Hand-over note, after the customer visit

The customer builds drive components and sells a 200 V three-phase servo amplifier to makers of machine tools and handling gear. It has no 1 kW motor to go with it. It wants an AC servo motor, 1 kW at 3000 r/min, with a built-in 4096-line optical encoder.

**Output**
- 3.18 N m rated and 9.54 N m peak, up to 4500 r/min. The amplifier gives 5.7 A rated and 17 A peak.
- Rotor inertia under 2 kg cm², torque ripple under 5 % of rated torque.
- 686 N across the shaft at its end and 196 N along it toward the motor. Bearings to last 20,000 h at 3000 r/min.

**What it must fit**
- Machine: 100 mm square flange, 95 h7 pilot 3 high, four M6 bolts on a 115 circle, put in from the motor side.
- Coupling: 24 h6 shaft, 40 long, ending 45 from the flange face, with an 8 mm key and an M8 end thread.
- Existing cables: receptacles MS3102A18-10P (power) and 20-29P (encoder).
- Amplifier input: 5 V supply, three differential pairs for two channels and an index. For 0.3 s after power-up the same pairs must tell the rotor's sector.

**Room and surroundings**
- At most 165 mm behind the flange face, inside the 100 square except on the connector side, where 110 above the axis is free. At most 5.5 kg.
- Coolant splash: IP67 except at the shaft. Some users will add an oil seal there later.
- Continuous duty in 40 °C air, no fan.

**Business**
- 12,000 a year. Middle of the market: cost matters, but smooth running and long life sell it.
- They have their own lines and will buy tools that pay back in three years. Skilled fitters are short: four precision benches, one shift.

# The design

**What 17 amps must buy**

Both torque points ask for the same thing: 9.54 / 17 = 0.56 N m per amp, with the motor hot. The 200 V supply sets the other limit, because the winding's own voltage at 4500 r/min has to stay below it.

I start with the rotor's diameter. Torque goes with diameter squared times length, inertia with the fourth power. A 45 mm stator bore and a 45 mm core need a shear stress of 3.18 / (2 × 71.6 cm³) = 22 kPa, reasonable for a closed motor without a fan. A 55 mm bore would need only 30 mm of core, but magnets and yokes would bring the rotor to more than 2.2 kg cm², over the limit. A 38 mm bore would need 63 mm of core and push the body to 167 mm, also over. So 45 by 45 it is.

The rotor carries NdFeB arcs about 4 mm thick on four poles, wrapped in an aramid band to 44 mm, which leaves 0.5 mm of air. At 4500 r/min each 18 g magnet pulls outward with 0.0181 × 0.0182 × 471² = 73 N, and the band holds it, at 6 MPa, or about 100 with the rotor hot, of the 1,000 that wound aramid bears. Four poles mean only 150 Hz at top speed, so ordinary 0.5 mm electrical sheet will do.

The winding has 24 slots, 36 turns of 0.9 mm wire to a coil and 144 turns to a phase. With about 0.9 T in the gap (a fundamental of 1.12 T) the constant is 4.24 × 0.966 × 144 × 1.12 × 0.0225 × 0.045 × 0.99 = 0.66 N m/A cold. The voltage between lines at 4500 r/min is 0.66 × 471 / √3 = 179 V. Forty turns to a coil would give 199 V and leave nothing to drive current with.

With 24 slots the cogging repeats every 15 degrees. I split the magnets into two rows on two identical yokes and turn one row by 7.5 degrees, so that their cogging opposes. It costs 1 % of the torque. Skewing the core would do the same, but would make the slots harder to wind.

**Shaft and bearings**

The front bearing sits in the flange, its middle 15.5 mm behind the face; the rear one is 83.5 mm further back. 686 N at the shaft's end puts 686 × 60.5 / 83.5 = 497 N on the rear bearing and 1,183 N on the front. A 6205 in front (14 kN) would last about 9,000 h. A 6206 (19.5 kN) gives (19,500 / 1,183)³ million turns, or 24,900 h. The 196 N push, under a fifth of that load, doesn't shorten it. The rear takes a 6203 (9.55 kN, 39,000 h) and floats against a wave washer.

The C45 shaft is stressed most where the 22 mm yoke seat begins: 497 N × 61.5 mm over 1,045 mm³ is 29 MPa. Tripled for the sharp step it is 88, and C45 endures about 200. Under that load it bends less than 0.01 mm inside the core, little against the 0.5 mm gap.

The front bearing is held from the load side by a cap with three screws. The opening behind the bearing is 55 mm, so the whole rotor comes out to the front with both brackets in place. The cap also has a 45 mm seat, 7 deep, and the shaft a 30 mm land with a lead-in cone, sized for a standard 30 × 45 × 7 oil seal. At 4500 r/min the seal's lip runs at π × 0.030 × 75 = 7 m/s and would wear a groove in soft C45. So the land is induction-hardened to 55 HRC before grinding, which is one more operation.

The coupling's key is 8 × 7 and 36 long. It goes in after the cap, because its corners stand 15.4 mm from the axis and wouldn't pass the front bearing's 30 mm bore. Whoever adds the oil seal has to take the key out first. The rotor is balanced earlier, with a half key in the keyway; the coupling's own balance accounts for the other half.

**A housing that cools, grips and seals**

I first consider a die-cast frame. Its bore would need draft, and 88 mm at 1.5 degrees is 2.3 mm to turn away on one end. An extrusion in 6063-T6 gets fins, screw blocks and bolt notches for nothing, because they all run lengthwise. The notches leave over 1.5 mm beside an M6 socket head.

The frame is shrunk on the core at 200 °C with 0.16 mm of interference. At 105 °C, with the widest bore, 0.04 mm is left. That gives 0.04 / 90 × 70,000 × 4.5 / 45 = 3.1 MPa, and with a friction of 0.1 about 180 N m of grip against 9.54. A set screw only clocks the core.

Brackets, bearing cap, encoder cover, power box and encoder base are A380 die castings; at 12,000 a year dies should pay, and only seats, joints and holes are machined. The rear bearing sits inside the ring of end turns, which saves 7 mm of length. The price is bare metal about 1.5 mm from the copper, so a moulded PPS cup lines that trough. Slot liners, wedges and phase insulation are polyester film faced with aramid paper, for class F.

O-rings close both spigots and the cap; nitrile gaskets close the cover, the box and both receptacles. The power box has unpainted collars that pass through its gaskets, so its screws clamp metal to metal. That fixes the squeeze and earths the box.

The cap's three screws sit outside its O-ring, where threads that ran through to the windings would have only thread locker to keep water out. So their holes are blind: the drill's point ends 8 mm deep in 10 mm pads, which leaves a 2 mm floor. MS3102A receptacles are not rated as watertight, so the back of each is sealed with epoxy, from the contacts out to the shell, before its leads are soldered on.

**Keeping 0.15 mm of air over the disc**

4096 lines on a 21 mm radius are 0.032 mm apart, and the detector's mask has to sit 0.15 mm from the glass. The simple layout puts the disc on the shaft and the detector on the bracket. But aluminium outgrows steel by 105 × 11e-6 × 80 K = 0.09 mm between front bearing and disc. The 196 N push also beats the rear washer's 105 N, so the shaft shifts by the front bearing's play. The growth opens the gap by more than half, and the push could close it.

So the encoder gets its own base, riding on the disc's hub on two small preloaded bearings. A thin stainless flexure keeps the base from turning and lets it follow the shaft. A shim sets the gap. The cost is two more bearings and the flexure.

The board reads twelve cells and has to drive three RS-422 pairs, with a driver circuit that isn't drawn yet. It has to send the pole signals first, then A, B and index, at up to 4096 × 75 = 307 kHz. Nine wires run to the receptacle in one fold that lets the cover stand off for plugging. Three phase leads pass through a rubber bush in the deck and lie in loops in the box, so the receptacle lifts for soldering.

**Building it with four benches**

The stator is wound, varnished and shrunk in; leads and bush follow. Both brackets go on, then the balanced rotor slides in from the front and the cap closes it. The encoder is built separately and slid on the shaft's stub. Direct current locks the rotor, the fitter turns the hub by its flats until pole signal U switches, and tightens one screw. At 230 days a year each bench has 13 encoders a day, about 35 minutes apiece. To service the bearings, the encoder comes off first and has to be timed again. The customer has to say whether its service can do that.

**Against the note**

- Rated torque: estimated at 3.4 N m in the air gap, to be tested. Peak: estimated at 9.7 N m at 17 A, barely above 9.54 before friction. To be tested, and my thinnest margin. If friction takes it, the core needs four more sheets, for 4 % more torque and voltage.
- Speed: without load the winding's voltage at 4500 r/min is 179 of 200 V; the torque left there is to be tested. It will be less than the peak: at 17 A the winding's resistance alone takes about 30 V even when cold, more than those 21 V. Fewer turns would cost peak torque, so I must ask up to what speed it is needed.
- Continuous duty at 40 °C: to be tested. The wire carries 5.7 / 0.636 = 9 A/mm², which is high: 0.62 kg of copper gives off about 130 W. I expect a housing near 100 °C; how much heat the flange must carry away has to be worked out before release. There is no temperature sensor; the amplifier has to guard the winding, and whether it can is still to be asked. A housing that hot burns a hand. So the label on its top is 40 mm wide, where the ratings alone need 26, and carries the hot-surface sign, ISO 7010 W017. Where a hand can reach it, the machine needs a guard that lets air through, and the heat test has to include one.
- Inertia: met, 1.80 of 2 kg cm² (magnets 0.56, yokes 0.38, shaft about 0.5, key 0.02, the rest bearings, rings and encoder).
- Ripple: to be tested.
- Shaft loads: met, 88 of 200 MPa. Bearing life: met on fatigue at 24,900 h against 20,000; grease life near 100 °C is to be tested, with urea grease and 150 °C seals specified.
- Flange (pilot 95 h7 × 3, 7 mm holes on 115), receptacles, shaft end (24 h6 × 40, ending at 45, M8) with its key, and room for an oil seal: met.
- Encoder signals: missed. Disc, detector and wiring are there, but the model has no driver circuit. Comparators for the six signals, a switch that changes from the pole signals to A, B and index after 0.3 s, and three line drivers have to be chosen for the heat, drawn and fitted on the board, then tested with the amplifier.
- Size: met for the motor alone, 149 of 165 mm behind the flange, 100 of 100 wide, 96 of 110 above the axis. The cables' plugs stand higher than 110; the customer hasn't said if they may. Mass: met, 4.6 of 5.5 kg.
- IP67: to be tested, with the cables' plugs on. Every joint of the housing has a seal, and the bearing cap's screw holes are blind. The receptacles, not rated as watertight, rely on the epoxy behind them. Nitrile hardens near 100 °C, so aged seals have to pass too, or become FKM.
- Bench time: to be tested. Cost and tool payback: not costed; that needs prices for dies and pieces before release.

The encoder's driver circuit holds up the release of the model below.

design.py (build123d, millimetres) builds the pieces and their assembly, and ends with product, the parts list, where each made piece names the folder of its shop programs. Its other words: bodies: what moves as one, the first standing still; joins: how the copies of a body hold; joints: a tree, each at 0 in the pose drawn; cables: drawn only; order: each copy with the way it comes from, and how far; show: about six seconds of the product at work; stands: false if it is held, hung or bolted down; mounted: what a wall, door or bench holds; in_place: wound, tied or threaded where it sits; carries: the load of its use; yearly: how many are made in a year; spec: the ratings, loads, sizes and flows of such a product; drives: what moves each axis; tolerances: datums, sizes and fits that matter, by piece. Part 1 of 3:

FILE: design.py
"""AC servo motor, 1 kW, 3000 r/min, 100 mm flange, with a 4096-line optical encoder."""

import math
from functools import cache

from build123d import *


# Round pieces are built about Z with Y up. A station is a z along the shaft: 0 at the flange face, negative to the rear.

# ---- Stations
SHAFT_END = 45
FRAME_FRONT = -11
FRAME_REAR = -99
BRACKET_REAR = -108
MOTOR_REAR = -149
POWER_AT = -76
SIGNAL_AT = -128
LABEL_AT = -34
FRONT_BEARING_AT = -7.5  # front face
CORE_FRONT = -41.5
REAR_BEARING_AT = -93  # front face
BASE_AT = -114  # the encoder's front face
DISC_AT = -129  # the disc's seat
BOARD_AT = -132.5

# ---- Castings and threads
DRAFT = 1.5
BOSS_DRAFT, PIN_DRAFT, CORE_DRAFT, POCKET_DRAFT = 2, 2.5, 3, 4
STEP_LEAN = 0.2  # draft of a short step, in mm
CAST_FILLET, STEEL_ROUND = 0.7, 1.2  # inside corners, and the corners of cores
STOCK, PIN_STOCK = 0.5, 0.1  # on every cast face that is machined, and on a small cored hole's mouth
LEAD_IN, EDGE = 0.5, 0.3
BLEND = 2.5  # corners of the notches and lugs, on frame, brackets and cover
PITCH = {3: 0.5, 4: 0.7, 5: 0.8, 8: 1.25}
TAP_DRILL = {3: 2.5, 4: 3.3, 5: 4.2, 8: 6.8}
CLEARANCE = {3: 3.4, 4: 4.5, 5: 5.5}
DRILL_POINT = 140
DOWEL_D, DOWEL_LENGTH, DOWEL_HOLE_DEPTH, DOWEL_SLIP_D = 3, 8, 5, 3.2
CLOCK_DOWEL = (18, 46.5)  # clocks each bracket on the frame

# ---- Front bracket: IEC 60072 flange FF115 pattern, pilot 95 h7
FLANGE = 100
AXIS_HEIGHT = FLANGE / 2
FLANGE_CORNER_D = 130
EAR, EAR_ROUND, BOLT_PAD, BOLT_PAD_W = 6.4, 6, 10, 13
MOUNT_PCD, MOUNT_D = 115, 7
PILOT_D, PILOT_H = 94.98, 3
CAP_SEAT_D = 90.6  # leaves a gap round the cap
CAP_SEAT = -4.4
TIE_PCD, TIE_ANGLE, TIE_CBORE, TIE_SEAT = 106, 56.5, 9.4, -5.3
FRONT_HUB_D, FRONT_WEB, FRONT_SHOULDER, CAP_THREAD, CAP_PAD = 70, -7.6, 2, 6, 10  # the pads keep a floor of 2 under the cap's blind holes
RELIEF_D = 55  # passes the rotor, and clears the bearing's seals
CORNER_WALL, CORNER_FLOOR, CORED_SPANS = 1.6, -3.5, ((-32.2, -13.5), (13.5, 24.5))
NOTCH_POCKET = (4, 10)  # radial, across

# ---- Bearing cap: the ribbed disc inside the pilot
CAP_D = 88.8
CAP_PCD, CAP_START, CAP_CBORE, CAP_SCREW_SEAT, CAP_BOSS_D = 78, 30, 8, -1.4, 15
POCKETS, POCKET_R, POCKET_FLOOR, POCKET_CORNER, POCKET_FILLET, RIB = 12, (26, 40.5), -1.5, 1.7, 1, 3.4
SEAL_SEAT_D, SEAL_SEAT_FLOOR = 45, -4  # takes the optional shaft seal, DIN 3760 30 x 45 x 7
LIP_D, LIP_REAR = 31, -5.2
CAP_RING = (62, 2)  # bore and cord: it lies round the cap's spigot, inside the screws
GLAND_D, GLAND_H = 67.8, 1.6  # closed by cap and bracket on all four sides: 20 % squeeze, 67 % filled
CAP_PLAY = 0.06  # of the cap's spigot in the bearing's bore
CLAMP_GAP = 0.3  # the cap stands off its seat, so that its screws (1 N m) clamp the narrowest outer ring too

# ---- Spigots of both brackets
SPIGOT_LENGTH, SPIGOT_WALL = 5, 2.7
# Transition fits keep the two bearings in line. Shrinking the frame on the core closes its front seat a little and opens its rear seat.
FRONT_SPIGOT_FIT, REAR_SPIGOT_FIT = -0.01, 0.02  # h6 and m6, in H7
RING_CORD, RING_GROOVE_W, RING_GROOVE_DEPTH, RING_GROOVE_AT = 1.5, 2, 1.2, 1.2

# ---- Frame
FRAME_LENGTH = FRAME_FRONT - FRAME_REAR
BARREL_D = 99
NOTCH = 34
BLOCK_FROM = 24.2
FIN, END_FIN = 1.8, 2.6
FIN_ROOT, FRAME_EDGE, BLOCK_EDGE = 0.5, 0.8, 0.6
SIDE_FINS = (18, 11, -11, -18, -25)
DECK_FIN = -26.5
DECK_W, DECK_H = 44, 52
FLUTE_R, FLUTE_DEPTH = 0.45, 0.3
BLOCK_FLUTES, BLOCK_FLUTE_PITCH, NOTCH_FLUTES, NOTCH_FLUTE_PITCH = 7, 1.25, 8, 1.5
FRONT_SEAT_D, CORE_SEAT_D, REAR_SEAT_D, RAW_BORE_D = 94, 90, 89, 88
TIE_THREAD = 14
WINDOW_AT, WINDOW = -89.5, (13, 5.6)  # way for the phase leads
BUSH_LENGTH, BUSH_FLANGE, BUSH_GRIP, BUSH_SLOT = 8, (14.6, 6.8, 1), 0.4, (10.6, 2.6)
LEAD_PITCH, PHASE_D = 4, 1.8
STATOR_SCREW = (0, 0)  # clocks the core while the frame cools; the shrink fit carries the torque
EARTH_SCREW = (11.5, 3.5)  # from the power receptacle's centre, along and across; the deck is masked from paint under the box
DECK_THREAD = 5.6
LABEL = (35, 40, 0.2)  # 14 of its width are for the hot-surface sign, ISO 7010 W017

# ---- Rear bracket and encoder cover
REAR_PLATE = 4
REAR_DEPTH = FRAME_REAR - BRACKET_REAR
STEP_D, LUG_END = 96.6, 22
TOWER_W, TOWER_LOW, TOWER_HIGH, TOWER_CORNER = 40, 62, 64, 2
SEAL_LAND, CORED_FROM_D, CORED_CORNER, DISH_FLOOR_D, DISH_KNEE = 2.8, 83, 1.5, 75, -1
DOWEL_BOSS_D, DOWEL_BOSS_TIE, SCREW_BOSS = 6.6, 4, 10
REAR_WEB, REAR_HUB_D, SHAFT_HOLE_D = 4.5, 45, 15.6
WASHER_ROOM = 1.5
REAR_BOSS_D, REAR_BOSS_H = 46, 1.8  # backs the floor of the bearing's bore
COVER_PCD, COVER_ANGLE = 105, 33
COVER_DOWEL_PCD, COVER_DOWEL_ANGLES = 90, (0, 170)  # not opposite, so that the cover fits one way only
COVER_GASKET, COVER_GAP = 0.5, 0.4
COVER_FRONT = BRACKET_REAR - COVER_GAP
COVER_LENGTH = COVER_FRONT - MOTOR_REAR
COVER_FLANGE, COVER_WALL, COVER_DRAFT = 5.6, 2.5, 1.2
CUP_D, CUP_EDGE, TOWER_BLEND = 84.5, 1, 4
ROOF_CORNER = 1.7
TOWER_ROOF, TOWER_RAIL, TOWER_THREAD = 5, (5.8, 2.6), 4.6  # two rails under the roof keep the screw holes blind
COVER_FIN_STEP, FINLESS = 10, (60, 120)  # degrees; the tower stands between the last two
TALL_FIN_TIP, LOW_FIN_TIP = (47.7, 46), (45, 43.7)  # at the flange, at the rear
COVER_FIN_TIP_W, COVER_FIN_ROOT_W = (3, 1.8), (4.6, 3.4)

# ---- Receptacles, MIL-DTL-5015 MS3102: shell 18 (1 1/8-18 UNEF) and shell 20 (1 1/4-18 UNEF)
POWER = dict(top=96, thread=28.6, bore=24, flange=35, holes=27, back=25.4, pin=2.4, pin_top=19.5)
SIGNAL = dict(top=87, thread=31.75, bore=27.2, flange=38, holes=29.4, back=28.6, pin=1.6, pin_top=16.5)
SHELL_FRONT, SHELL_FLANGE, SHELL_BACK, SHELL_PITCH, SHELL_THREADS = 19, 3, 7, 25.4 / 18, 11
INSERT_TOP, CUP_END = 5, -11  # from the flange's underside
INSERT_LEDGE, GRIP = 1.5, 0.04  # inserts, contacts and the harness plug sit tight
# Inserts 18-10 and 20-29 of MIL-STD-1651: seen from the mating side, the letters run clockwise from the key, which lies toward +Y.
POWER_PINS = {"A": (3.5, 3.5), "B": (3.5, -3.5), "C": (-3.5, -3.5), "D": (-3.5, 3.5)}
SIGNAL_RINGS = ((8.8, 12, 75), (4.4, 4, 45), (0, 1, 0))  # radius, pins, first angle
GASKET, GASKET_GAP = 1, 0.8  # nitrile of 50 Shore A, free and squeezed
SHELL_PLAY = 0.8
SPRING_WASHER, EARTH_WASHER = (3.2, 6, 0.4), (4.3, 8, 0.5)  # bore, outside, strip; drawn flat
POWER_SEAT = POWER["top"] - SHELL_FRONT - SHELL_FLANGE
SIGNAL_SEAT = SIGNAL["top"] - SHELL_FRONT - SHELL_FLANGE
TOWER_TOP = SIGNAL_SEAT - GASKET_GAP

# ---- Power box
BOX, BOX_CORNER, BOX_WALL = 40, 3, 3
BOX_HEIGHT = POWER_SEAT - DECK_H - 2 * GASKET_GAP
BOX_FOOT, BOX_FOOT_H, BOX_FOOT_SLOPE = 2.5, 4, 3
BOX_GASKET_RIM = 1.7
BOX_COLUMN, BOX_PIN_DEPTH = 8.6, 9  # the screws run in columns, outside the sealed room
BOX_COLLAR_D, BOX_COLLAR_PLAY = 5.6, 0.2  # faced, unpainted collars pass both gaskets: the screws clamp receptacle, box and deck metal to metal, which earths them
BOX_OPENING, BOX_OPENING_CORNER = 15.2, 3.5  # in the gasket
PEG_AT, PEG_PITCH, PEG_D, PEG_H, PEG_HOLE_D = 19.7, 16, 3, 3, 3.2

# ---- Stator
SHEET, SHEETS = 0.5, 90
CORE_LENGTH = SHEET * SHEETS
CORE_REAR = CORE_FRONT - CORE_LENGTH
SHRINK_FIT = 0.16
CORE_D, BORE_D = CORE_SEAT_D + SHRINK_FIT, 45
SLOTS, TOOTH, SLOT_MOUTH, SLOT_TOP, SLOT_BOTTOM = 24, 3.3, 1.8, 23.7, 37.2
SLOT_HALF_ANGLE = 180 / SLOTS
SLOT_CENTRE = (SLOT_BOTTOM + TOOTH / 2) / (1 + math.sin(math.radians(SLOT_HALF_ANGLE)))
SLOT_R = SLOT_BOTTOM - SLOT_CENTRE
WELD_GROOVES, WELD_GROOVE_R = 4, 1.5
KEY_NOTCH_W, KEY_NOTCH_FLOOR = 4.2, 43.5
LINER, CUFF = 0.25, 2
WEDGE_END = 28  # the wedge is a U of the same film, whose legs lap the liner by 3
END_TURN, END_TURN_FROM, END_TURN_ROUND = 13.5, 2.5, 1.5  # from the core's face; pressed to size in a die, 66 % wire, and 2.5 or more from bare metal
INNER_TIER, OUTER_TIER = (24.4, 31.9), (32.5, 40)
COIL_SLOTS = (-3.5, -2.5, 2.5, 3.5)  # slot pitches from the middle of a group
COIL_SPAN = 113
OUTER_GROUPS = (150, 30, 270)  # phases U, V, W
INNER_GROUPS = tuple((angle + 180) % 360 for angle in OUTER_GROUPS)
SEPARATOR_R, SEPARATOR_TOP, SEPARATOR_SEAM = (INNER_TIER[1] + OUTER_TIER[0]) / 2, END_TURN + 1, 2  # the seam in degrees; it lies where one tier has its gap
PAPER_R = (SLOT_TOP, 38)  # the phase paper covers each slot where the other tier crosses it
LACING_LOOPS, LACING_ANGLE, LACING_THICK, LACING_W = 12, 2, 0.3, 1.2
LINK_D = 1.3  # coil ends in glass sleeving
LINING_WALL, LINING_PLAY, LINING_RIM = 0.9, 0.05, 8  # the end-turn cup; its rims stand 2 or more beyond hub and spigot

# ---- Shaft and rotor; shaft end 24 h6 with a DIN 6885 keyway 8 x 4 and an M8 centre tap
SHAFT_D, SHAFT_USABLE, SHAFT_CHAMFER = 23.99, 40, 1
SHOULDER_D, ROOT_FILLET = 28.6, 1  # a cone leads the optional seal from the shoulder onto its land, which starts at the pilot's face
KEYWAY_W, KEYWAY_DEPTH, KEYWAY_LENGTH, KEYWAY_ANGLE, KEY_H = 8, 4, 36, 52, 7
END_THREAD = 16
FRONT_BEARING, REAR_BEARING = (30, 62, 16), (17, 40, 12)  # 6206 and 6203
JOURNAL_FIT, HOUSING_FIT = 0.01, 0.01  # k5 and H7
CLIP_GROOVE_D, CLIP_GROOVE_W, CLIP_THICK = 28.6, 1.6, 1.5  # DIN 471
COLLAR_D, COLLAR_W, WAIST_D, THROAT_D = 36, 3, 28, 15
YOKE_BORE, YOKE_D, YOKE_RIB, ROTOR_FIT = 22, 35, 1.2, 0.04  # four ribs space the magnets
STUB_D, STUB_LENGTH, STUB_THREAD = 9.99, 15, 10  # g6
ROWS = 2  # like yokes, each with its ring of magnets
ROW_SKEW = 360 / SLOTS / ROWS  # half a slot pitch from row to row, so that their cogging cancels
YOKE_LENGTH = CORE_LENGTH / ROWS
POLES, MAGNET_ARC, MAGNET_THICK, MAGNET_LENGTH, BAND_D, BOND = 4, 78, 4.1, YOKE_LENGTH - 0.3, 44, 0.05
BALANCE_D, BALANCE_W, BALANCE_FIT = 43, 4, 0.06  # the rings lose 0.025 of their fit when hot; each 4 mm hole takes out 2 g mm
BALANCE_BORE = YOKE_BORE + ROTOR_FIT - BALANCE_FIT
WAVE_WASHER = (33, 39.5, 0.5, 1.7)  # bore, outside, strip, height; 3 high when free, and drawn nearly as it sits

# ---- Encoder: it rides on the shaft's stub on bearings of its own, so the shaft's growth and end play don't reach the optical gap
ENCODER_BEARING, ENCODER_SEAT_FIT = (15, 24, 5), 0.02  # 6802, a slip fit inside and outside
BEARING_SPACER = (15.05, 17.8, 1)  # bore, outside, thickness
ENCODER_WASHER = (20.2, 23.7, 0.2, 1.2)  # preloads the pair; 2 high when free, and drawn nearly as it sits
BEARINGS_LENGTH = 2 * ENCODER_BEARING[2] + BEARING_SPACER[2]
BASE_D, BASE_RELIEF, BASE_PLATE, BASE_BAND_D = 72, 1, 4, 56  # the plate lies between the two heights; the gate is faced off outside the band
BASE_HUB_D, BASE_LIP_D, BASE_LIP, BASE_PAD_D = 29.6, 21.5, 1.5, 7.6
POST_H = BASE_AT - BOARD_AT
SHROUD_R, SHROUD_H, SHROUD_GAP = (26, 29.4), POST_H - 0.8, 12
POST_PCD, POST_ANGLES, POST_D, POST_THREAD = 61, (0, 130, 230), 7.2, 5.5  # unevenly spaced, so that the board fits one way only
BOARD_DOWEL_ANGLES, BOARD_DOWEL, BOARD_DOWEL_DEPTH, BOARD_DOWEL_HOLE_D, DOWEL_POST_D = (55, 300), (2, 6), 4.5, 2.05, 6
FLEXURE_THICK, FLEXURE_BEND, FLEXURE_ARM, FLEXURE_LEG, FLEXURE_REACH = 0.4, 1.6, 18, 28.9, 38.5
FLEXURE_W, FLEXURE_WINDOW, FLEXURE_PCD, FLEXURE_BEAM, FLEXURE_EYE = 50, (33, 53), 43, 1.5, 7
FLEXURE_H = BRACKET_REAR - BASE_AT
FOOT_PCD, FOOT_ANGLE, FOOT_TRIM = 69, 25, 6  # slots in the feet trim the encoder by so many degrees each way
FOOT_NOTCH, FOOT_WASHER = (30.7, 15), (3.2, 7, 0.5)  # floor and width of the way for screw and key, past base and board
TRACK_R = 21
EMITTER_D, EMITTER_H, EMITTER_BOSS_D, EMITTER_BOSS_H, EMITTER_SEAT = 4.9, 6, 8.6, 7, 5
SHIM = (15.05, 17.8, 0.3)  # chosen in steps of 0.02 to set the optical gap
HUB_D, HUB_BORE, HUB_FLOOR, HUB_END, HUB_FLANGE_D, HUB_FLANGE = 14, 10, -2, 9.5, 24, 1.5
HUB_SLEEVE = BASE_AT - DISC_AT + LEAD_IN
HUB_FLATS, HUB_FLATS_LENGTH = 12, 3.5  # behind the board: a spanner turns and holds the hub while the signals are read
DISC_D, DISC_THICK, DISC_PLAY = 50, 1, 0.2  # the track is centred within 0.005 on the running hub before its glue is cured
OPTICAL_GAP = 0.15  # leaves 93 % of the contrast at a line pitch of 0.032 and 850 nm
SHAFT_REAR = DISC_AT - HUB_FLOOR
DETECTOR = (10, 7, DISC_AT - DISC_THICK - OPTICAL_GAP - BOARD_AT)
BOARD_D, BOARD_THICK, BOARD_HOLE_D, BOARD_SCREW_D = 70, 1.6, 16, 3.2
HEADER_AT, HEADER, HEADER_WAYS, HEADER_PITCH = 25, (22, 9.4, 6.4), 9, 2
PLUG, PLUG_IN = (19, 10, 4.4), 6.5
FLEX_AT = -28

ON_AXIS = (Align.CENTER, Align.CENTER, Align.MIN)
HANGING = (Align.CENTER, Align.CENTER, Align.MAX)


# ---------------------------------------------------------------- shared features


def polar(radius, angle):
    return radius * math.cos(math.radians(angle)), radius * math.sin(math.radians(angle))


def circle_of(pcd, count, start=0):
    return [polar(pcd / 2, start + k * 360 / count) for k in range(count)]


def square_of(pitch):
    return [(x * pitch / 2, y * pitch / 2) for x, y in ((1, 1), (-1, 1), (-1, -1), (1, -1))]


def lean(height, angle=DRAFT):
    return height * math.tan(math.radians(angle))


def point_of(d):
    return d / 2 / math.tan(math.radians(DRILL_POINT / 2))


def drill_depth(size, thread):
    return thread + 2 * PITCH[size]


TIE_HOLES = circle_of(TIE_PCD, 4, TIE_ANGLE)
MOUNT_HOLES = circle_of(MOUNT_PCD, 4, 45)
CAP_HOLES = circle_of(CAP_PCD, 3, CAP_START)
COVER_HOLES = circle_of(COVER_PCD, 4, COVER_ANGLE)
COVER_DOWELS = [polar(COVER_DOWEL_PCD / 2, angle) for angle in COVER_DOWEL_ANGLES]
FOOT_HOLES = circle_of(FOOT_PCD, 2, FOOT_ANGLE)
PAD_HOLES = circle_of(FLEXURE_PCD, 2, FOOT_ANGLE + 90)
POSTS = [polar(POST_PCD / 2, angle) for angle in POST_ANGLES]
BOARD_DOWELS = [polar(POST_PCD / 2, angle) for angle in BOARD_DOWEL_ANGLES]
PEGS = [(PEG_AT, side * PEG_PITCH / 2) for side in (1, -1)]
SIGNAL_PINS = [polar(r, start - k * 360 / count) for r, count, start in SIGNAL_RINGS for k in range(count)]


def half_section(points, rounds=()):
    """A section through the axis from (radius, z) points; rounds are (radius, z, fillet)."""
    with BuildSketch(Plane.XZ) as section:
        with BuildLine():
            Polyline(*points, close=True)
        make_face()
        for r, z, radius in rounds:
            fillet(section.vertices().sort_by_distance((r, z, 0))[0], radius)
    return section.sketch


@cache
def drilled(d, depth, thread_d=0, thread=0):
    """A blind hole down from z = 0 that ends in the drill's point, with its thread if it has one."""
    mouth = [(thread_d / 2, 0), (thread_d / 2, -thread), (d / 2, -thread)] if thread else [(d / 2, 0)]
    with BuildPart() as hole:
        revolve(half_section([(0, 0), *mouth, (d / 2, -depth), (0, -depth - point_of(d))]), Axis.Z)
    return hole.part


def tapped(size, thread):
    return drilled(TAP_DRILL[size], drill_depth(size, thread), size, thread)


def edges_at(builder, z):
    """The edges that lie flat at a height."""
    return builder.edges().filter_by(lambda edge: all(abs((edge @ t).Z - z) < 0.001 for t in (0, 0.5, 1)))


def under(points, z):
    """Places for holes that enter from below at height z."""
    return [Location((x, y, z), (180, 0, 0)) for x, y in points]


def spigot_profile(seat_d, fit, face, way):
    """A bracket's spigot from its shoulder to its end, with the O-ring's groove and a lead-in."""
    r, floor = (seat_d + fit) / 2, seat_d / 2 - RING_GROOVE_DEPTH
    steps = [(r, 0), (r, RING_GROOVE_AT), (floor, RING_GROOVE_AT), (floor, RING_GROOVE_AT + RING_GROOVE_W), (r, RING_GROOVE_AT + RING_GROOVE_W), (r, SPIGOT_LENGTH - LEAD_IN), (r - LEAD_IN, SPIGOT_LENGTH)]
    return [(radius, face + way * z) for radius, z in steps]


def on_circle(vertex, d):
    return abs(math.hypot(vertex.X, vertex.Y) - d / 2) < 0.001


def tower_root(outline, width):
    """The inside corner between a tower and the lug beside it."""
    return outline.vertices().sort_by_distance((-width / 2, FLANGE / 2, 0))[0]


def lugged_outline(tower, inset=0, width=TOWER_W):
    """The joint between rear bracket and cover: a circle with four screw lugs and the tower."""
    with BuildSketch() as outline:
        Circle(STEP_D / 2 - inset)
        with PolarLocations(0, 4):
            with Locations((FLANGE / 4, (NOTCH - LUG_END) / 2)):
                RectangleRounded(FLANGE / 2 - 2 * inset, NOTCH + LUG_END - 2 * inset, CORED_CORNER if inset else BLEND)
        with Locations((0, tower / 2)):
            RectangleRounded(width - 2 * inset, tower - 2 * inset, TOWER_CORNER)
        if not inset:
            fillet([*outline.vertices().filter_by(lambda v: on_circle(v, STEP_D)), tower_root(outline, width)], BLEND)
    return outline.sketch


def notched_outline(tower=0):
    """Where a bracket meets the frame: the square with its corners notched down to the barrel."""
    with BuildSketch() as outline:
        RectangleRounded(FLANGE, 2 * NOTCH, BLEND)
        RectangleRounded(2 * NOTCH, FLANGE, BLEND)
        Circle(BARREL_D / 2)
        fillet(outline.vertices().filter_by(lambda v: on_circle(v, BARREL_D)), BLEND)
        if tower:
            with Locations((0, tower / 2)):
                RectangleRounded(TOWER_W, tower, TOWER_CORNER)
            fillet(outline.vertices().filter_by(lambda v: abs(abs(v.X) - TOWER_W / 2) + abs(v.Y - FLANGE / 2) < 0.001), TOWER_CORNER)
    return outline.sketch


def core_pin(d, top, bottom):
    """A cored hole that is d across at its mouth."""
    narrow = d / 2 - lean(abs(top - bottom), PIN_DRAFT)
    with BuildPart() as pin:
        revolve(half_section([(0, top), (d / 2, top), (narrow, bottom), (0, bottom)]), Axis.Z)
    return pin.part


def cup_outline(inset, top, rail=None):
    """The cover's cup and tower, inset from their outside; rail is the width and height of a step in each top corner."""
    with BuildSketch() as outline:
        Circle(CUP_D / 2 - inset)
        Rectangle(TOWER_W - 2 * inset, top, align=(Align.CENTER, Align.MIN))
        fillet(outline.vertices().filter_by_position(Axis.Y, 1, top - 1), TOWER_BLEND + inset)
        if rail:
            with Locations((0, top)):
                with GridLocations(TOWER_W - 2 * inset, 0, 2, 1):
                    Rectangle(2 * rail[0], 2 * rail[1], mode=Mode.SUBTRACT)
            fillet(outline.vertices().filter_by_position(Axis.Y, top - rail[1] - 0.1, top - 0.1).filter_by(lambda v: abs(v.X) < TOWER_W / 2 - inset - 1), CAST_FILLET)
            fillet(outline.vertices().filter_by(lambda v: v.Y > top - rail[1] - 0.1 and (v.Y > top - 0.1 or abs(v.X) > TOWER_W / 2 - inset - 0.1)), ROOF_CORNER)
        elif inset:
            fillet(outline.vertices().group_by(Axis.Y)[-1], ROOF_CORNER)
    return outline.sketch


# ---------------------------------------------------------------- housing

FRONT_COLLAR = FRONT_BEARING_AT - FRONT_BEARING[2]
FRONT_HUB_END = FRONT_COLLAR - FRONT_SHOULDER
FRONT_SEAT_R = (FRONT_BEARING[1] + HOUSING_FIT) / 2
PILOT_PROFILE = [(FLANGE_CORNER_D / 2 + 1, 0), (PILOT_D / 2, 0), (PILOT_D / 2, PILOT_H - EDGE), (PILOT_D / 2 - EDGE, PILOT_H)]
CAP_BACK = CAP_SEAT + CLAMP_GAP
GLAND_FLOOR = CAP_BACK - GLAND_H
FRONT_BORE_PROFILE = [(CAP_SEAT_D / 2 + EDGE, PILOT_H), (CAP_SEAT_D / 2, PILOT_H - EDGE), (CAP_SEAT_D / 2, CAP_SEAT), (GLAND_D / 2, CAP_SEAT), (GLAND_D / 2, GLAND_FLOOR),
                      (FRONT_SEAT_R + EDGE, GLAND_FLOOR), (FRONT_SEAT_R, GLAND_FLOOR - EDGE), (FRONT_SEAT_R, FRONT_COLLAR), (RELIEF_D / 2 - 1, FRONT_COLLAR)]


@cache
def front_bracket_casting():
    back, top = FRAME_FRONT - STOCK, PILOT_H + STOCK
    spigot_end, spigot_r, pilot_r = back - SPIGOT_LENGTH, FRONT_SEAT_D / 2 + STOCK, PILOT_D / 2 + STOCK
    with BuildPart() as casting:
        with BuildSketch(Plane.XY.offset(STOCK)) as flange:
            Rectangle(FLANGE, FLANGE)
            Circle(FLANGE_CORNER_D / 2, mode=Mode.INTERSECT)
            fillet(flange.vertices(), EAR_ROUND)
        extrude(amount=back - STOCK, taper=DRAFT)
        # corner notches for the mounting bolts, and the pads that the bolts bear on
        with BuildSketch(Plane.XY.offset(back)):
            with PolarLocations(0, 4):
                with Locations((NOTCH - 0.9 * BLEND, NOTCH - 0.9 * BLEND)):
                    Rectangle(NOTCH, NOTCH, align=(Align.MIN, Align.MIN))
            add(notched_outline(), mode=Mode.SUBTRACT)
        extrude(amount=-EAR - back, taper=CORE_DRAFT, mode=Mode.SUBTRACT)
        with BuildSketch(Plane.XY.offset(-EAR)):
            with PolarLocations(MOUNT_PCD / 2 - BOLT_PAD_W / 4, 4, 45):
                SlotCenterToCenter(BOLT_PAD_W / 2, BOLT_PAD_W)
        extrude(amount=EAR - BOLT_PAD, taper=CORE_DRAFT)
        # the plate is cored out from behind, beside each notch and each screw
        with BuildSketch(Plane.XY.offset(back)):
            for turn in range(0, 360, 90):
                for start, end in CORED_SPANS:
                    with Locations(Rot(0, 0, turn) * Pos((start + end) / 2, FLANGE / 2 - CORNER_WALL)):
                        RectangleRounded(end - start, NOTCH / 2, STEEL_ROUND, align=(Align.CENTER, Align.MAX))
            with PolarLocations(BARREL_D / 2, 4, 45):
                RectangleRounded(*NOTCH_POCKET, STEEL_ROUND)
        extrude(amount=CORNER_FLOOR - back, taper=BOSS_DRAFT, mode=Mode.SUBTRACT)
        with BuildSketch(Plane.XY.offset(CORNER_FLOOR)):
            with Locations((CLOCK_DOWEL[0] - DOWEL_BOSS_TIE / 2, CLOCK_DOWEL[1])):
                SlotCenterToCenter(DOWEL_BOSS_TIE, DOWEL_BOSS_D)
        extrude(amount=back - CORNER_FLOOR, taper=BOSS_DRAFT)
        # pilot, spigot and bearing hub
        revolve(half_section([(0, STOCK), (pilot_r + lean(PILOT_H), STOCK), (pilot_r, top), (0, top)]), Axis.Z)
        hub = [(FRONT_HUB_D / 2, spigot_end), (FRONT_HUB_D / 2 - lean(spigot_end - FRONT_HUB_END, BOSS_DRAFT), FRONT_HUB_END), (0, FRONT_HUB_END)]
        revolve(half_section([(0, CORNER_FLOOR), (spigot_r + lean(CORNER_FLOOR - spigot_end), CORNER_FLOOR), (spigot_r, spigot_end), *hub]), Axis.Z)
        fillet(edges_at(casting, CORNER_FLOOR), CAST_FILLET)
        inner, outer, slope = FRONT_HUB_D / 2, FRONT_SEAT_D / 2 - SPIGOT_WALL, lean(FRONT_WEB - spigot_end)
        floor = [(inner + slope, FRONT_WEB), (outer - slope, FRONT_WEB)]
        revolve(half_section([(inner, spigot_end), *floor, (outer, spigot_end)], [(*p, CAST_FILLET) for p in floor]), Axis.Z, mode=Mode.SUBTRACT)
        # a pad from hub to spigot for each screw of the cap
        with BuildSketch(Plane.XY.offset(CAP_SEAT)):
            with PolarLocations((inner + outer) / 2, 3, CAP_START):
                Rectangle(outer - inner + 2, SCREW_BOSS)
        extrude(amount=-CAP_PAD, taper=CORE_DRAFT)
        # the core of the cap's recess, the O-ring's gland and the bearing bore
        recess, gland, bore = [d / 2 - STOCK for d in (CAP_SEAT_D, GLAND_D, FRONT_BEARING[1])]
        corners = [(recess - STEP_LEAN, CAP_SEAT + STOCK), (gland - STEP_LEAN, GLAND_FLOOR + STOCK), (bore - 2 * STEP_LEAN, FRONT_COLLAR + STOCK)]
        core = [(recess + STEP_LEAN, top), corners[0], (gland, CAP_SEAT + STOCK), corners[1], (bore + STEP_LEAN, GLAND_FLOOR + STOCK), corners[2], (RELIEF_D / 2 + STEP_LEAN, FRONT_COLLAR + STOCK), (RELIEF_D / 2, FRONT_HUB_END)]
        revolve(half_section([(0, top), *core, (0, FRONT_HUB_END)], [(*p, CAST_FILLET) for p in corners]), Axis.Z, mode=Mode.SUBTRACT)
        # cored leads for the holes
        with Locations(*MOUNT_HOLES):
            add(core_pin(MOUNT_D - STOCK, -BOLT_PAD, -1), mode=Mode.SUBTRACT)
        with Locations(*TIE_HOLES):
            add(core_pin(TIE_CBORE - 2 * STOCK, STOCK, TIE_SEAT + STOCK), mode=Mode.SUBTRACT)
            add(core_pin(CLEARANCE[5] - STOCK, back, TIE_SEAT - 1), mode=Mode.SUBTRACT)
        with Locations(*CAP_HOLES):
            add(core_pin(TAP_DRILL[4] - PIN_STOCK, CAP_SEAT + STOCK, CAP_SEAT - CAP_THREAD), mode=Mode.SUBTRACT)
        with Locations(CLOCK_DOWEL):
            add(core_pin(DOWEL_SLIP_D - PIN_STOCK, back, CORNER_FLOOR), mode=Mode.SUBTRACT)
    return casting.part


def make_front_bracket():
    spigot, behind = spigot_profile(FRONT_SEAT_D, FRONT_SPIGOT_FIT, FRAME_FRONT, -1), FRONT_HUB_END - 1
    hub = [(FRONT_BORE_PROFILE[-1][0], behind), (FRONT_HUB_D / 2 + 1, behind), (FRONT_HUB_D / 2 + 1, spigot[-1][1])]
    with BuildPart() as bracket:
        add(front_bracket_casting())
        # turned flange face, pilot, seats of cap, O-ring and bearing, and spigot
        revolve(half_section([*PILOT_PROFILE, *FRONT_BORE_PROFILE, *hub, *spigot[::-1], (PILOT_PROFILE[0][0], FRAME_FRONT)]), Axis.Z, mode=Mode.INTERSECT)
        with Locations(*MOUNT_HOLES):
            Hole(MOUNT_D / 2)
        with Locations(*TIE_HOLES):
            CounterBoreHole(CLEARANCE[5] / 2, TIE_CBORE / 2, -TIE_SEAT)
        with Locations(*[(x, y, CAP_SEAT) for x, y in CAP_HOLES]):
            add(tapped(4, CAP_THREAD), mode=Mode.SUBTRACT)
        with Locations(*under([CLOCK_DOWEL], FRAME_FRONT)):
            add(drilled(DOWEL_SLIP_D, DOWEL_HOLE_DEPTH), mode=Mode.SUBTRACT)
    return bracket.part


CAP_SPIGOT_R = (FRONT_BEARING[1] - CAP_PLAY) / 2
SEAL_SEAT_PROFILE = [(SEAL_SEAT_D / 2 + LEAD_IN, PILOT_H), (SEAL_SEAT_D / 2, PILOT_H - LEAD_IN), (SEAL_SEAT_D / 2, SEAL_SEAT_FLOOR), (LIP_D / 2, SEAL_SEAT_FLOOR)]
CAP_RELIEF_PROFILE = [(RELIEF_D / 2, FRONT_BEARING_AT), (RELIEF_D / 2, LIP_REAR), (LIP_D / 2, LIP_REAR)]
CAP_SPIGOT_PROFILE = [(CAP_SPIGOT_R - EDGE, FRONT_BEARING_AT), (CAP_SPIGOT_R, FRONT_BEARING_AT + EDGE), (CAP_SPIGOT_R, CAP_BACK)]


@cache
def bearing_cap_casting():
    top, back, end = PILOT_H + STOCK, CAP_BACK - STOCK, FRONT_BEARING_AT - STOCK
    rim, spigot, seat, lip, relief = CAP_D / 2 + STOCK, CAP_SPIGOT_R + STOCK, SEAL_SEAT_D / 2 - STOCK, LIP_D / 2 - STOCK, RELIEF_D / 2 - STOCK
    corners = [(spigot + STEP_LEAN, back), (relief - STEP_LEAN, LIP_REAR - STOCK), (seat - STEP_LEAN, SEAL_SEAT_FLOOR + STOCK)]
    with BuildPart() as casting:
        revolve(half_section([(seat + STEP_LEAN, top), (rim + STEP_LEAN, top), (rim - STEP_LEAN, back), corners[0], (spigot, end), (relief, end), corners[1],
                              (lip - STEP_LEAN, LIP_REAR - STOCK), (lip, SEAL_SEAT_FLOOR + STOCK), corners[2]], [(*p, CAST_FILLET) for p in corners]), Axis.Z)
        # pockets between the ribs
        with BuildSketch(Plane.XY.offset(top)) as pockets:
            Circle(POCKET_R[1])
            Circle(POCKET_R[0], mode=Mode.SUBTRACT)
            with PolarLocations(sum(POCKET_R) / 2, POCKETS):
                Rectangle(POCKET_R[0], RIB, mode=Mode.SUBTRACT)
            with Locations(*CAP_HOLES):
                Circle(CAP_BOSS_D / 2, mode=Mode.SUBTRACT)
            fillet(pockets.vertices(), POCKET_CORNER)
        extrude(amount=POCKET_FLOOR - top, taper=POCKET_DRAFT, mode=Mode.SUBTRACT)
        fillet(edges_at(casting, POCKET_FLOOR), POCKET_FILLET)
        with Locations(*CAP_HOLES):
            add(core_pin(CAP_CBORE + STOCK, top, CAP_SCREW_SEAT), mode=Mode.SUBTRACT)
            add(core_pin(CLEARANCE[4] + STOCK, CAP_SCREW_SEAT, back), mode=Mode.SUBTRACT)
    return casting.part


def make_bearing_cap():
    outside = [(CAP_D / 2 - EDGE, CAP_BACK), (CAP_D / 2, CAP_BACK + EDGE), (CAP_D / 2, PILOT_H)]
    with BuildPart() as cap:
        add(bearing_cap_casting())
        # turned faces, seal seat, spigot and rim
        revolve(half_section([*SEAL_SEAT_PROFILE, *CAP_RELIEF_PROFILE[::-1], *CAP_SPIGOT_PROFILE, *outside]), Axis.Z, mode=Mode.INTERSECT)
    return cap.part


@cache
def frame_section():
    """The extrusion: a barrel, with fins, a screw block and an end fin on each side, and a flat deck on top."""
    half, root = FLANGE / 2, RAW_BORE_D / 4
    flute = FLUTE_R - FLUTE_DEPTH
    with BuildSketch() as section:
        Circle(BARREL_D / 2)
        for turn in range(0, 360, 90):
            with Locations(Rot(0, 0, turn)):
                with Locations(*[(x, (half + root) / 2) for x in (SIDE_FINS if turn else (DECK_FIN,))]):
                    SlotOverall(half - root, FIN, rotation=90)
                with Locations((END_FIN / 2 - NOTCH, (half + root) / 2)):
                    RectangleRounded(END_FIN, half - root, FRAME_EDGE)
                with Locations(((BLOCK_FROM + NOTCH) / 2, (half + root) / 2)):
                    RectangleRounded(NOTCH - BLOCK_FROM, half - root, BLOCK_EDGE)
        with Locations((0, (DECK_H + root) / 2)):
            RectangleRounded(DECK_W, DECK_H - root, FRAME_EDGE)
        fillet(section.vertices().filter_by(lambda v: on_circle(v, BARREL_D) and SIDE_FINS[1] < min(abs(v.X), abs(v.Y)) < NOTCH - 1), FIN_ROOT)
        fillet(section.vertices().filter_by(lambda v: on_circle(v, BARREL_D) and min(abs(v.X), abs(v.Y)) > NOTCH - 1), BLEND)
        # fine flutes on the screw blocks and in the corner notches
        for turn in range(0, 360, 90):
            with Locations(Rot(0, 0, turn)):
                if turn:
                    with Locations(((BLOCK_FROM + NOTCH) / 2, half + flute)):
                        with GridLocations(BLOCK_FLUTE_PITCH, 0, BLOCK_FLUTES, 1):
                            Circle(FLUTE_R, mode=Mode.SUBTRACT)
                with Locations(*[(side * (NOTCH + flute), half - NOTCH_FLUTE_PITCH * (k + 1)) for side in (1, -1) for k in range(NOTCH_FLUTES)]):
                    Circle(FLUTE_R, mode=Mode.SUBTRACT)
        Circle(RAW_BORE_D / 2, mode=Mode.SUBTRACT)
    return section.sketch


CORE_STOP = CORE_REAR - FRAME_FRONT
FRONT_SEAT_END = -SPIGOT_LENGTH - 1
FRAME_BORE_PROFILE = [(FRONT_SEAT_D / 2 + LEAD_IN, 0), (FRONT_SEAT_D / 2, -1), (FRONT_SEAT_D / 2, FRONT_SEAT_END), (CORE_SEAT_D / 2 + LEAD_IN, FRONT_SEAT_END), (CORE_SEAT_D / 2, FRONT_SEAT_END - 1),
                      (CORE_SEAT_D / 2, CORE_STOP), (REAR_SEAT_D / 2, CORE_STOP), (REAR_SEAT_D / 2, 1 - FRAME_LENGTH), (REAR_SEAT_D / 2 + LEAD_IN, -FRAME_LENGTH)]


def on_deck(station, points):
    """Places on the frame's deck, from (along, across) points about a station."""
    return [Location((across, DECK_H, station - FRAME_FRONT + along), (-90, 0, 0)) for along, across in points]


def make_frame():
    with BuildPart() as frame:
        extrude(frame_section(), amount=FRAME_LENGTH, dir=(0, 0, -1))
        revolve(half_section([(0, 0), *FRAME_BORE_PROFILE, (0, -FRAME_LENGTH)]), Axis.Z, mode=Mode.SUBTRACT)
        with Locations(*TIE_HOLES, *under(TIE_HOLES, -FRAME_LENGTH)):
            add(tapped(5, TIE_THREAD), mode=Mode.SUBTRACT)
        with Locations(CLOCK_DOWEL, *under([CLOCK_DOWEL], -FRAME_LENGTH)):
            add(drilled(DOWEL_D, DOWEL_HOLE_DEPTH), mode=Mode.SUBTRACT)
        # the deck: box screws, peg holes, earth screw, stator screw and the leads' window
        with Locations(*on_deck(POWER_AT, square_of(POWER["holes"]))):
            add(tapped(3, DECK_THREAD), mode=Mode.SUBTRACT)
        with Locations(*on_deck(POWER_AT, PEGS)):
            add(drilled(PEG_HOLE_D, PEG_H), mode=Mode.SUBTRACT)
        with Locations(*on_deck(POWER_AT, [EARTH_SCREW, STATOR_SCREW])):
            Cylinder(4 / 2, DECK_H / 4, align=HANGING, mode=Mode.SUBTRACT)
        with BuildSketch(*on_deck(WINDOW_AT, [(0, 0)])):
            SlotOverall(*WINDOW)
        extrude(amount=-DECK_H / 4, mode=Mode.SUBTRACT)
        mouth = frame.edges(Select.LAST).filter_by(lambda edge: all(abs((edge @ t).Y - DECK_H) < 0.001 for t in (0, 0.5, 1)))
        chamfer(mouth, EDGE)
    return frame.part


REAR_HUB_END = REAR_BEARING_AT - FRAME_REAR
REAR_FLOOR = REAR_HUB_END - REAR_BEARING[2] - WASHER_ROOM
REAR_SEAT_R = (REAR_BEARING[1] + HOUSING_FIT) / 2
REAR_BOSS_END = -REAR_DEPTH - REAR_BOSS_H
REAR_BORE_PROFILE = [(REAR_SEAT_R + LEAD_IN, REAR_HUB_END), (REAR_SEAT_R, REAR_HUB_END - LEAD_IN), (REAR_SEAT_R, REAR_FLOOR), (SHAFT_HOLE_D / 2, REAR_FLOOR), (SHAFT_HOLE_D / 2, REAR_BOSS_END)]
REAR_SWING = TOWER_HIGH + 5
REAR_FACE_PROFILE = [(REAR_BOSS_D / 2 - EDGE, REAR_BOSS_END), (REAR_BOSS_D / 2, REAR_BOSS_END + EDGE), (REAR_BOSS_D / 2, -REAR_DEPTH), (REAR_SWING, -REAR_DEPTH)]


def rear_coring(mouth, floor):
    """The pockets that thin the rim and the tower, inside the gasket's land and between the bosses."""
    with BuildPart() as pockets:
        with BuildSketch(Plane.XY.offset(mouth)):
            add(lugged_outline(TOWER_LOW, SEAL_LAND))
        extrude(amount=floor - mouth, taper=POCKET_DRAFT)
        with BuildSketch(Plane.XY.offset(floor)):
            Circle(CORED_FROM_D / 2)
        extrude(amount=mouth - floor, taper=POCKET_DRAFT, mode=Mode.SUBTRACT)
        with BuildSketch(Plane.XY.offset(floor)):
            with Locations(*COVER_HOLES):
                Circle(SCREW_BOSS / 2)
            with Locations(*[Location(p, angle) for p, angle in zip(COVER_DOWELS, COVER_DOWEL_ANGLES)]):
                Rectangle(2 * DOWEL_BOSS_D, DOWEL_BOSS_D)
            with Locations((CLOCK_DOWEL[0] + DOWEL_BOSS_TIE / 2, CLOCK_DOWEL[1])):
                SlotCenterToCenter(DOWEL_BOSS_TIE, DOWEL_BOSS_D)
        extrude(amount=mouth - floor, taper=POCKET_DRAFT, mode=Mode.SUBTRACT)
        fillet(edges_at(pockets, floor), CAST_FILLET)
    return pockets.part


def dish_section(top):
    """The trough for the rear end turns, between bearing hub and spigot, up to a height."""
    web, mouth, inner, outer = REAR_WEB - REAR_DEPTH, SPIGOT_LENGTH + STOCK, REAR_HUB_D / 2, REAR_SEAT_D / 2 - SPIGOT_WALL
    corners = [(inner + lean(mouth - web, CORE_DRAFT), web), (DISH_FLOOR_D / 2, web), (outer - lean(mouth - DISH_KNEE, CORE_DRAFT), DISH_KNEE)]
    flare = lean(top - mouth, CORE_DRAFT)
    return half_section([(inner - flare, top), *corners, (outer + flare, top)], [(*p, 3 * CAST_FILLET) for p in corners])


@cache
def rear_bracket_casting():
    back, hub_end, spigot_end = -REAR_DEPTH - STOCK, REAR_HUB_END + STOCK, SPIGOT_LENGTH + STOCK
    spigot_r, bore_r = REAR_SEAT_D / 2 + STOCK, REAR_BEARING[1] / 2 - STOCK
    with BuildPart() as casting:
        with BuildSketch(Plane.XY.offset(-REAR_PLATE)):
            add(notched_outline(TOWER_LOW))
        extrude(amount=REAR_PLATE + STOCK, taper=DRAFT)
        with BuildSketch(Plane.XY.offset(-REAR_PLATE)):
            add(lugged_outline(TOWER_HIGH))
        extrude(amount=back + REAR_PLATE, taper=DRAFT)
        # spigot, bearing hub, the dish for the end turns and the boss behind the bearing
        root, hub = (spigot_r + lean(SPIGOT_LENGTH), STOCK), [(REAR_HUB_D / 2, spigot_end), (REAR_HUB_D / 2 - lean(hub_end - spigot_end, CORE_DRAFT), hub_end), (0, hub_end)]
        revolve(half_section([(0, 0), (STEP_D / 2, 0), (STEP_D / 2, STOCK), root, (spigot_r, spigot_end), *hub], [(*root, CAST_FILLET)]), Axis.Z)
        revolve(dish_section(spigot_end), Axis.Z, mode=Mode.SUBTRACT)
        with BuildSketch(Plane.XY.offset(back)):
            Circle(REAR_BOSS_D / 2 + 1.2 * STOCK)
        extrude(amount=-REAR_BOSS_H, taper=CORE_DRAFT)
        hole, corner = SHAFT_HOLE_D / 2 - STOCK, (bore_r - 2 * STEP_LEAN, REAR_FLOOR + STOCK)
        core = [(bore_r + STEP_LEAN, hub_end), corner, (hole, corner[1]), (hole - STEP_LEAN, REAR_BOSS_END - STOCK)]
        revolve(half_section([(0, hub_end), *core, (0, REAR_BOSS_END - STOCK)], [(*corner, CAST_FILLET)]), Axis.Z, mode=Mode.SUBTRACT)
        add(rear_coring(back, 1 - REAR_PLATE), mode=Mode.SUBTRACT)
        with Locations(*COVER_HOLES):
            add(core_pin(TAP_DRILL[4] - PIN_STOCK, back, -1.5), mode=Mode.SUBTRACT)
    return casting.part


def make_rear_bracket():
    spigot = spigot_profile(REAR_SEAT_D, REAR_SPIGOT_FIT, 0, 1)
    hub_r = REAR_HUB_D / 2 + 2
    with BuildPart() as bracket:
        add(rear_bracket_casting())
        # turned faces, spigot, bearing seat and boss
        revolve(half_section([(REAR_SWING, 0), *spigot, (hub_r, SPIGOT_LENGTH), (hub_r, REAR_HUB_END), *REAR_BORE_PROFILE, *REAR_FACE_PROFILE]), Axis.Z, mode=Mode.INTERSECT)
        with Locations(*TIE_HOLES):
            Hole(CLEARANCE[5] / 2)
        with Locations(*COVER_HOLES):
            Hole(4 / 2)
        with Locations(*[(-x, y) for x, y in FOOT_HOLES]):
            Hole(3 / 2)
        with Locations(*under(COVER_DOWELS, -REAR_DEPTH)):
            add(drilled(DOWEL_D, DOWEL_HOLE_DEPTH), mode=Mode.SUBTRACT)
        with Locations(CLOCK_DOWEL):
            add(drilled(DOWEL_SLIP_D, DOWEL_HOLE_DEPTH), mode=Mode.SUBTRACT)
    return bracket.part


@cache
def cover_fin(tips):
    """One radial fin along X, which thins and sinks toward the rear."""
    root = CUP_D / 2 - COVER_WALL + 0.5
    with BuildPart() as fin:
        for z, tip, tip_w, root_w in zip((1 - COVER_FLANGE, 1 - COVER_LENGTH), tips, COVER_FIN_TIP_W, COVER_FIN_ROOT_W):
            with BuildSketch(Plane.XY.offset(z)):
                with BuildLine():
                    shoulder = tip - tip_w / 2
                    Polyline((shoulder, tip_w / 2), (root, root_w / 2), (root, -root_w / 2), (shoulder, -tip_w / 2))
                    ThreePointArc((shoulder, -tip_w / 2), (tip, 0), (shoulder, tip_w / 2))
                make_face()
        loft(ruled=True)
    return fin.part


def is_fin_root(edge):
    """A long edge down the cup's outside."""
    middle, run = edge @ 0.5, edge @ 1 - edge @ 0
    return abs(run.Z) > COVER_LENGTH / 2 and middle.Y < CUP_D / 2 * math.sin(math.radians(FINLESS[0])) and abs(math.hypot(middle.X, middle.Y) + lean(STOCK - middle.Z, COVER_DRAFT) - CUP_D / 2) < 0.02


@cache
def encoder_cover_casting():
    with BuildPart() as casting:
        with BuildSketch(Plane.XY.offset(STOCK)):
            add(cup_outline(0, TOWER_TOP + lean(COVER_LENGTH, COVER_DRAFT) + STOCK))
        extrude(amount=-COVER_LENGTH - STOCK, taper=COVER_DRAFT)
        fillet(casting.edges().group_by(Axis.Z)[0].filter_by(lambda e: e.center().Y < TOWER_TOP), CUP_EDGE)
        with BuildSketch(Plane.XY.offset(STOCK)):
            add(lugged_outline(TOWER_LOW, width=TOWER_W - 2 * EDGE))
        extrude(amount=-COVER_FLANGE - STOCK, taper=DRAFT)
        # fins reach the square on each side, and are low in the corners, where the screws go
        for angle in range(0, 360, COVER_FIN_STEP):
            off_side = abs((angle + 45) % 90 - 45)
            if not FINLESS[0] <= angle <= FINLESS[1]:
                tall = tuple(tip / math.cos(math.radians(off_side)) for tip in TALL_FIN_TIP)
                with Locations(Rot(0, 0, angle)):
                    add(cover_fin(tall if off_side <= 2 * COVER_FIN_STEP else LOW_FIN_TIP))
        fillet(casting.edges().filter_by(is_fin_root), CAST_FILLET)
        with BuildSketch(Plane.XY.offset(STOCK)):
            add(cup_outline(COVER_WALL, TOWER_TOP - TOWER_ROOF + STOCK, TOWER_RAIL))
        extrude(amount=COVER_WALL - COVER_LENGTH - STOCK, taper=COVER_DRAFT, mode=Mode.SUBTRACT)
        fillet(edges_at(casting, COVER_WALL - COVER_LENGTH), CAST_FILLET)
    return casting.part


def on_tower(points):
    return [Location((across, TOWER_TOP, SIGNAL_AT - COVER_FRONT + along), (-90, 0, 0)) for along, across in points]


def make_encoder_cover():
    with BuildPart() as cover:
        add(encoder_cover_casting())
        split(bisect_by=Plane.XY, keep=Keep.BOTTOM)
        split(bisect_by=Plane.XZ.offset(-TOWER_TOP), keep=Keep.TOP)
        with Locations(*COVER_HOLES):
            Hole(CLEARANCE[4] / 2)
        with Locations(*COVER_DOWELS):
            add(drilled(DOWEL_SLIP_D, DOWEL_LENGTH / 2), mode=Mode.SUBTRACT)
        with Locations(*on_tower([(0, 0)])):
            Cylinder((SIGNAL["back"] + SHELL_PLAY) / 2, 2 * TOWER_ROOF, align=HANGING, mode=Mode.SUBTRACT)
        with Locations(*on_tower(square_of(SIGNAL["holes"]))):
            add(tapped(3, TOWER_THREAD), mode=Mode.SUBTRACT)
    return cover.part

@cache
def power_box_casting():
    """Z up, X along the shaft."""
    collar = GASKET_GAP + STOCK
    with BuildPart() as casting:
        with BuildSketch():
            RectangleRounded(BOX, BOX, BOX_CORNER)
        extrude(amount=BOX_HEIGHT, taper=DRAFT)
        # the foot at the front, which carries the pegs
        for z, reach in ((0, BOX_FOOT), (BOX_FOOT_H, BOX_FOOT), (BOX_FOOT_H + BOX_FOOT_SLOPE, -0.3)):
            with BuildSketch(Plane.XY.offset(z)):
                with Locations(((BOX / 2 + reach - lean(z)) / 2, 0)):
                    RectangleRounded(BOX / 2 + reach - lean(z), BOX - 2 * lean(z) - 0.2, BOX_CORNER)
        loft(ruled=True)
        with BuildSketch() as room:
            Rectangle(BOX - 2 * BOX_WALL, BOX - 2 * BOX_WALL)
            with Locations(*square_of(POWER["holes"] + BOX_COLUMN)):
                RectangleRounded(2 * BOX_COLUMN, 2 * BOX_COLUMN, BOX_COLUMN / 2, mode=Mode.SUBTRACT)
            fillet(room.vertices().filter_by(lambda v: max(abs(v.X), abs(v.Y)) > BOX / 2 - BOX_WALL - 0.1), ROOF_CORNER)
        extrude(amount=BOX_HEIGHT - BOX_WALL, taper=BOSS_DRAFT, mode=Mode.SUBTRACT)
        fillet(edges_at(casting, BOX_HEIGHT - BOX_WALL), CAST_FILLET)
        with BuildSketch(Plane.XY.offset(BOX_HEIGHT - BOX_WALL)):
            Circle((POWER["back"] + SHELL_PLAY) / 2 + STEP_LEAN)
        extrude(amount=BOX_WALL, taper=POCKET_DRAFT, mode=Mode.SUBTRACT)
        with BuildSketch():
            with Locations(*PEGS):
                Circle(PEG_D / 2)
        extrude(amount=-PEG_H, taper=POCKET_DRAFT)
        for z, way in ((0, -1), (BOX_HEIGHT, 1)):
            with BuildSketch(Plane.XY.offset(z)):
                with Locations(*square_of(POWER["holes"])):
                    Circle(BOX_COLLAR_D / 2)
            extrude(amount=way * collar, taper=POCKET_DRAFT)
            with Locations(*square_of(POWER["holes"])):
                add(core_pin(CLEARANCE[3] - PIN_STOCK, z + way * collar, z + way * (collar - BOX_PIN_DEPTH)), mode=Mode.SUBTRACT)
    return casting.part


def make_power_box():
    with BuildPart() as box:
        add(power_box_casting())
        # the collars are faced at both ends
        split(bisect_by=Plane.XY.offset(BOX_HEIGHT + GASKET_GAP), keep=Keep.BOTTOM)
        with Locations(*[(x, y, -GASKET_GAP) for x, y in square_of(POWER["holes"])]):
            Cylinder(BOX_COLUMN / 2, PEG_H, align=HANGING, mode=Mode.SUBTRACT)
        with Locations(*square_of(POWER["holes"])):
            Hole(CLEARANCE[3] / 2)
    return box.part


def flat(sketch, thickness):
    with BuildPart() as piece:
        extrude(sketch, amount=thickness, dir=(0, 0, 1))
    return piece.part


def shell_gasket(shell, size, corner, hole):
    with BuildSketch() as gasket:
        RectangleRounded(size, size, corner)
        Circle((shell["back"] + SHELL_PLAY) / 2, mode=Mode.SUBTRACT)
        with Locations(*square_of(shell["holes"])):
            Circle(hole / 2, mode=Mode.SUBTRACT)
    return flat(gasket.sketch, GASKET)


def make_power_gasket():
    return shell_gasket(POWER, BOX - 1.5, BOX_CORNER, BOX_COLLAR_D + BOX_COLLAR_PLAY)


def make_signal_gasket():
    return shell_gasket(SIGNAL, TOWER_W, 0.5, CLEARANCE[3])


def make_box_gasket():
    with BuildSketch() as gasket:
        with Locations((BOX_FOOT / 2, 0)):
            RectangleRounded(BOX + BOX_FOOT + 2 * BOX_GASKET_RIM, BOX + 2 * BOX_GASKET_RIM, BOX_CORNER + BOX_GASKET_RIM)
        RectangleRounded(BOX - 2 * BOX_WALL, BOX_OPENING, BOX_OPENING_CORNER, mode=Mode.SUBTRACT)
        with Locations(*square_of(POWER["holes"])):
            Circle((BOX_COLLAR_D + BOX_COLLAR_PLAY) / 2, mode=Mode.SUBTRACT)
        with Locations(*PEGS):
            Circle(PEG_HOLE_D / 2, mode=Mode.SUBTRACT)
    return flat(gasket.sketch, GASKET)


def make_cover_gasket():
    with BuildSketch() as gasket:
        add(lugged_outline(TOWER_HIGH))
        add(cup_outline(COVER_WALL + 1, TOWER_TOP - TOWER_ROOF), mode=Mode.SUBTRACT)
        with Locations(*COVER_HOLES):
            Circle(CLEARANCE[4] / 2, mode=Mode.SUBTRACT)
        with Locations(*COVER_DOWELS):
            Circle(DOWEL_SLIP_D / 2, mode=Mode.SUBTRACT)
    return flat(gasket.sketch, COVER_GASKET)


def make_lead_bush():
    """Lines the frame's window. It slides down the three phase leads, which lie loose in its slot; z = 0 under the flange."""
    with BuildPart() as bush:
        with BuildSketch():
            SlotOverall(WINDOW[0] + BUSH_GRIP, WINDOW[1] + BUSH_GRIP)
        extrude(amount=-BUSH_LENGTH)
        with BuildSketch():
            SlotOverall(*BUSH_FLANGE[:2])
        extrude(amount=BUSH_FLANGE[2])
        with BuildSketch():
            SlotOverall(*BUSH_SLOT)
        extrude(amount=BUSH_LENGTH, both=True, mode=Mode.SUBTRACT)
        chamfer(edges_at(bush, -BUSH_LENGTH), LEAD_IN)
    return bush.part


def make_label():
    with BuildSketch() as label:
        RectangleRounded(*LABEL[:2], 1)
    return flat(label.sketch, LABEL[2])


# ---------------------------------------------------------------- stator


def slot_side(inset, top):
    """Where a slot's flank, set in by inset, starts at the top and where it meets the round bottom."""
    a, r = math.radians(SLOT_HALF_ANGLE), SLOT_R - inset
    low = (SLOT_CENTRE - r * math.sin(a), r * math.cos(a))
    return (top, low[1] - (low[0] - top) * math.tan(a)), low


def slot_shape(inset, top):
    """A slot along X between parallel teeth."""
    high, low = slot_side(inset, top)
    with BuildSketch() as slot:
        with BuildLine():
            Polyline(low, high, (high[0], -high[1]), (low[0], -low[1]))
            ThreePointArc(low, (SLOT_BOTTOM - inset, 0), (low[0], -low[1]))
        make_face()
    return slot.sketch


def make_lamination():
    with BuildSketch() as sheet:
        Circle(CORE_D / 2)
        Circle(BORE_D / 2, mode=Mode.SUBTRACT)
        with PolarLocations(0, SLOTS, SLOT_HALF_ANGLE):
            add(slot_shape(0, SLOT_TOP), mode=Mode.SUBTRACT)
        with PolarLocations(BORE_D / 2, SLOTS, SLOT_HALF_ANGLE):
            Rectangle(4, SLOT_MOUTH, mode=Mode.SUBTRACT)
        with PolarLocations(CORE_D / 2, WELD_GROOVES, 45):
            Circle(WELD_GROOVE_R, mode=Mode.SUBTRACT)
        with Locations((0, KEY_NOTCH_FLOOR)):
            Rectangle(KEY_NOTCH_W, KEY_NOTCH_W, align=(Align.CENTER, Align.MIN), mode=Mode.SUBTRACT)
    return flat(sheet.sketch, SHEET)


SLOT_ANGLES = [SLOT_HALF_ANGLE + k * 360 / SLOTS for k in range(SLOTS)]
LINER_LENGTH = CORE_LENGTH + 2 * CUFF
WEDGE_CENTRE = (SLOT_TOP - TOOTH / 2 - LINER) / (1 - math.sin(math.radians(SLOT_HALF_ANGLE)))


def make_slot_liner():
    with BuildSketch() as film:
        add(slot_shape(0, SLOT_TOP))
        add(slot_shape(LINER, BORE_D / 2), mode=Mode.SUBTRACT)
    return flat(film.sketch, LINER_LENGTH)


def wedge_side(inset):
    """Where a wedge's leg, set in by inset, leaves the round crown and where it ends."""
    a, r = math.radians(SLOT_HALF_ANGLE), WEDGE_CENTRE - SLOT_TOP + LINER - inset
    return (WEDGE_CENTRE - r * math.sin(a), r * math.cos(a)), slot_side(inset, WEDGE_END)[0]


def wedge_shape(inset):
    """The top of a slot, set in by inset, with a round crown that shuts the slot's mouth."""
    crown, end = wedge_side(inset)
    with BuildSketch() as shape:
        with BuildLine():
            Polyline(crown, end, (end[0], -end[1]), (crown[0], -crown[1]))
            ThreePointArc(crown, (SLOT_TOP - LINER + inset, 0), (crown[0], -crown[1]))
        make_face()
    return shape.sketch


def make_slot_wedge():
    with BuildSketch() as film:
        add(wedge_shape(LINER))
        add(wedge_shape(2 * LINER), mode=Mode.SUBTRACT)
    return flat(film.sketch, LINER_LENGTH)
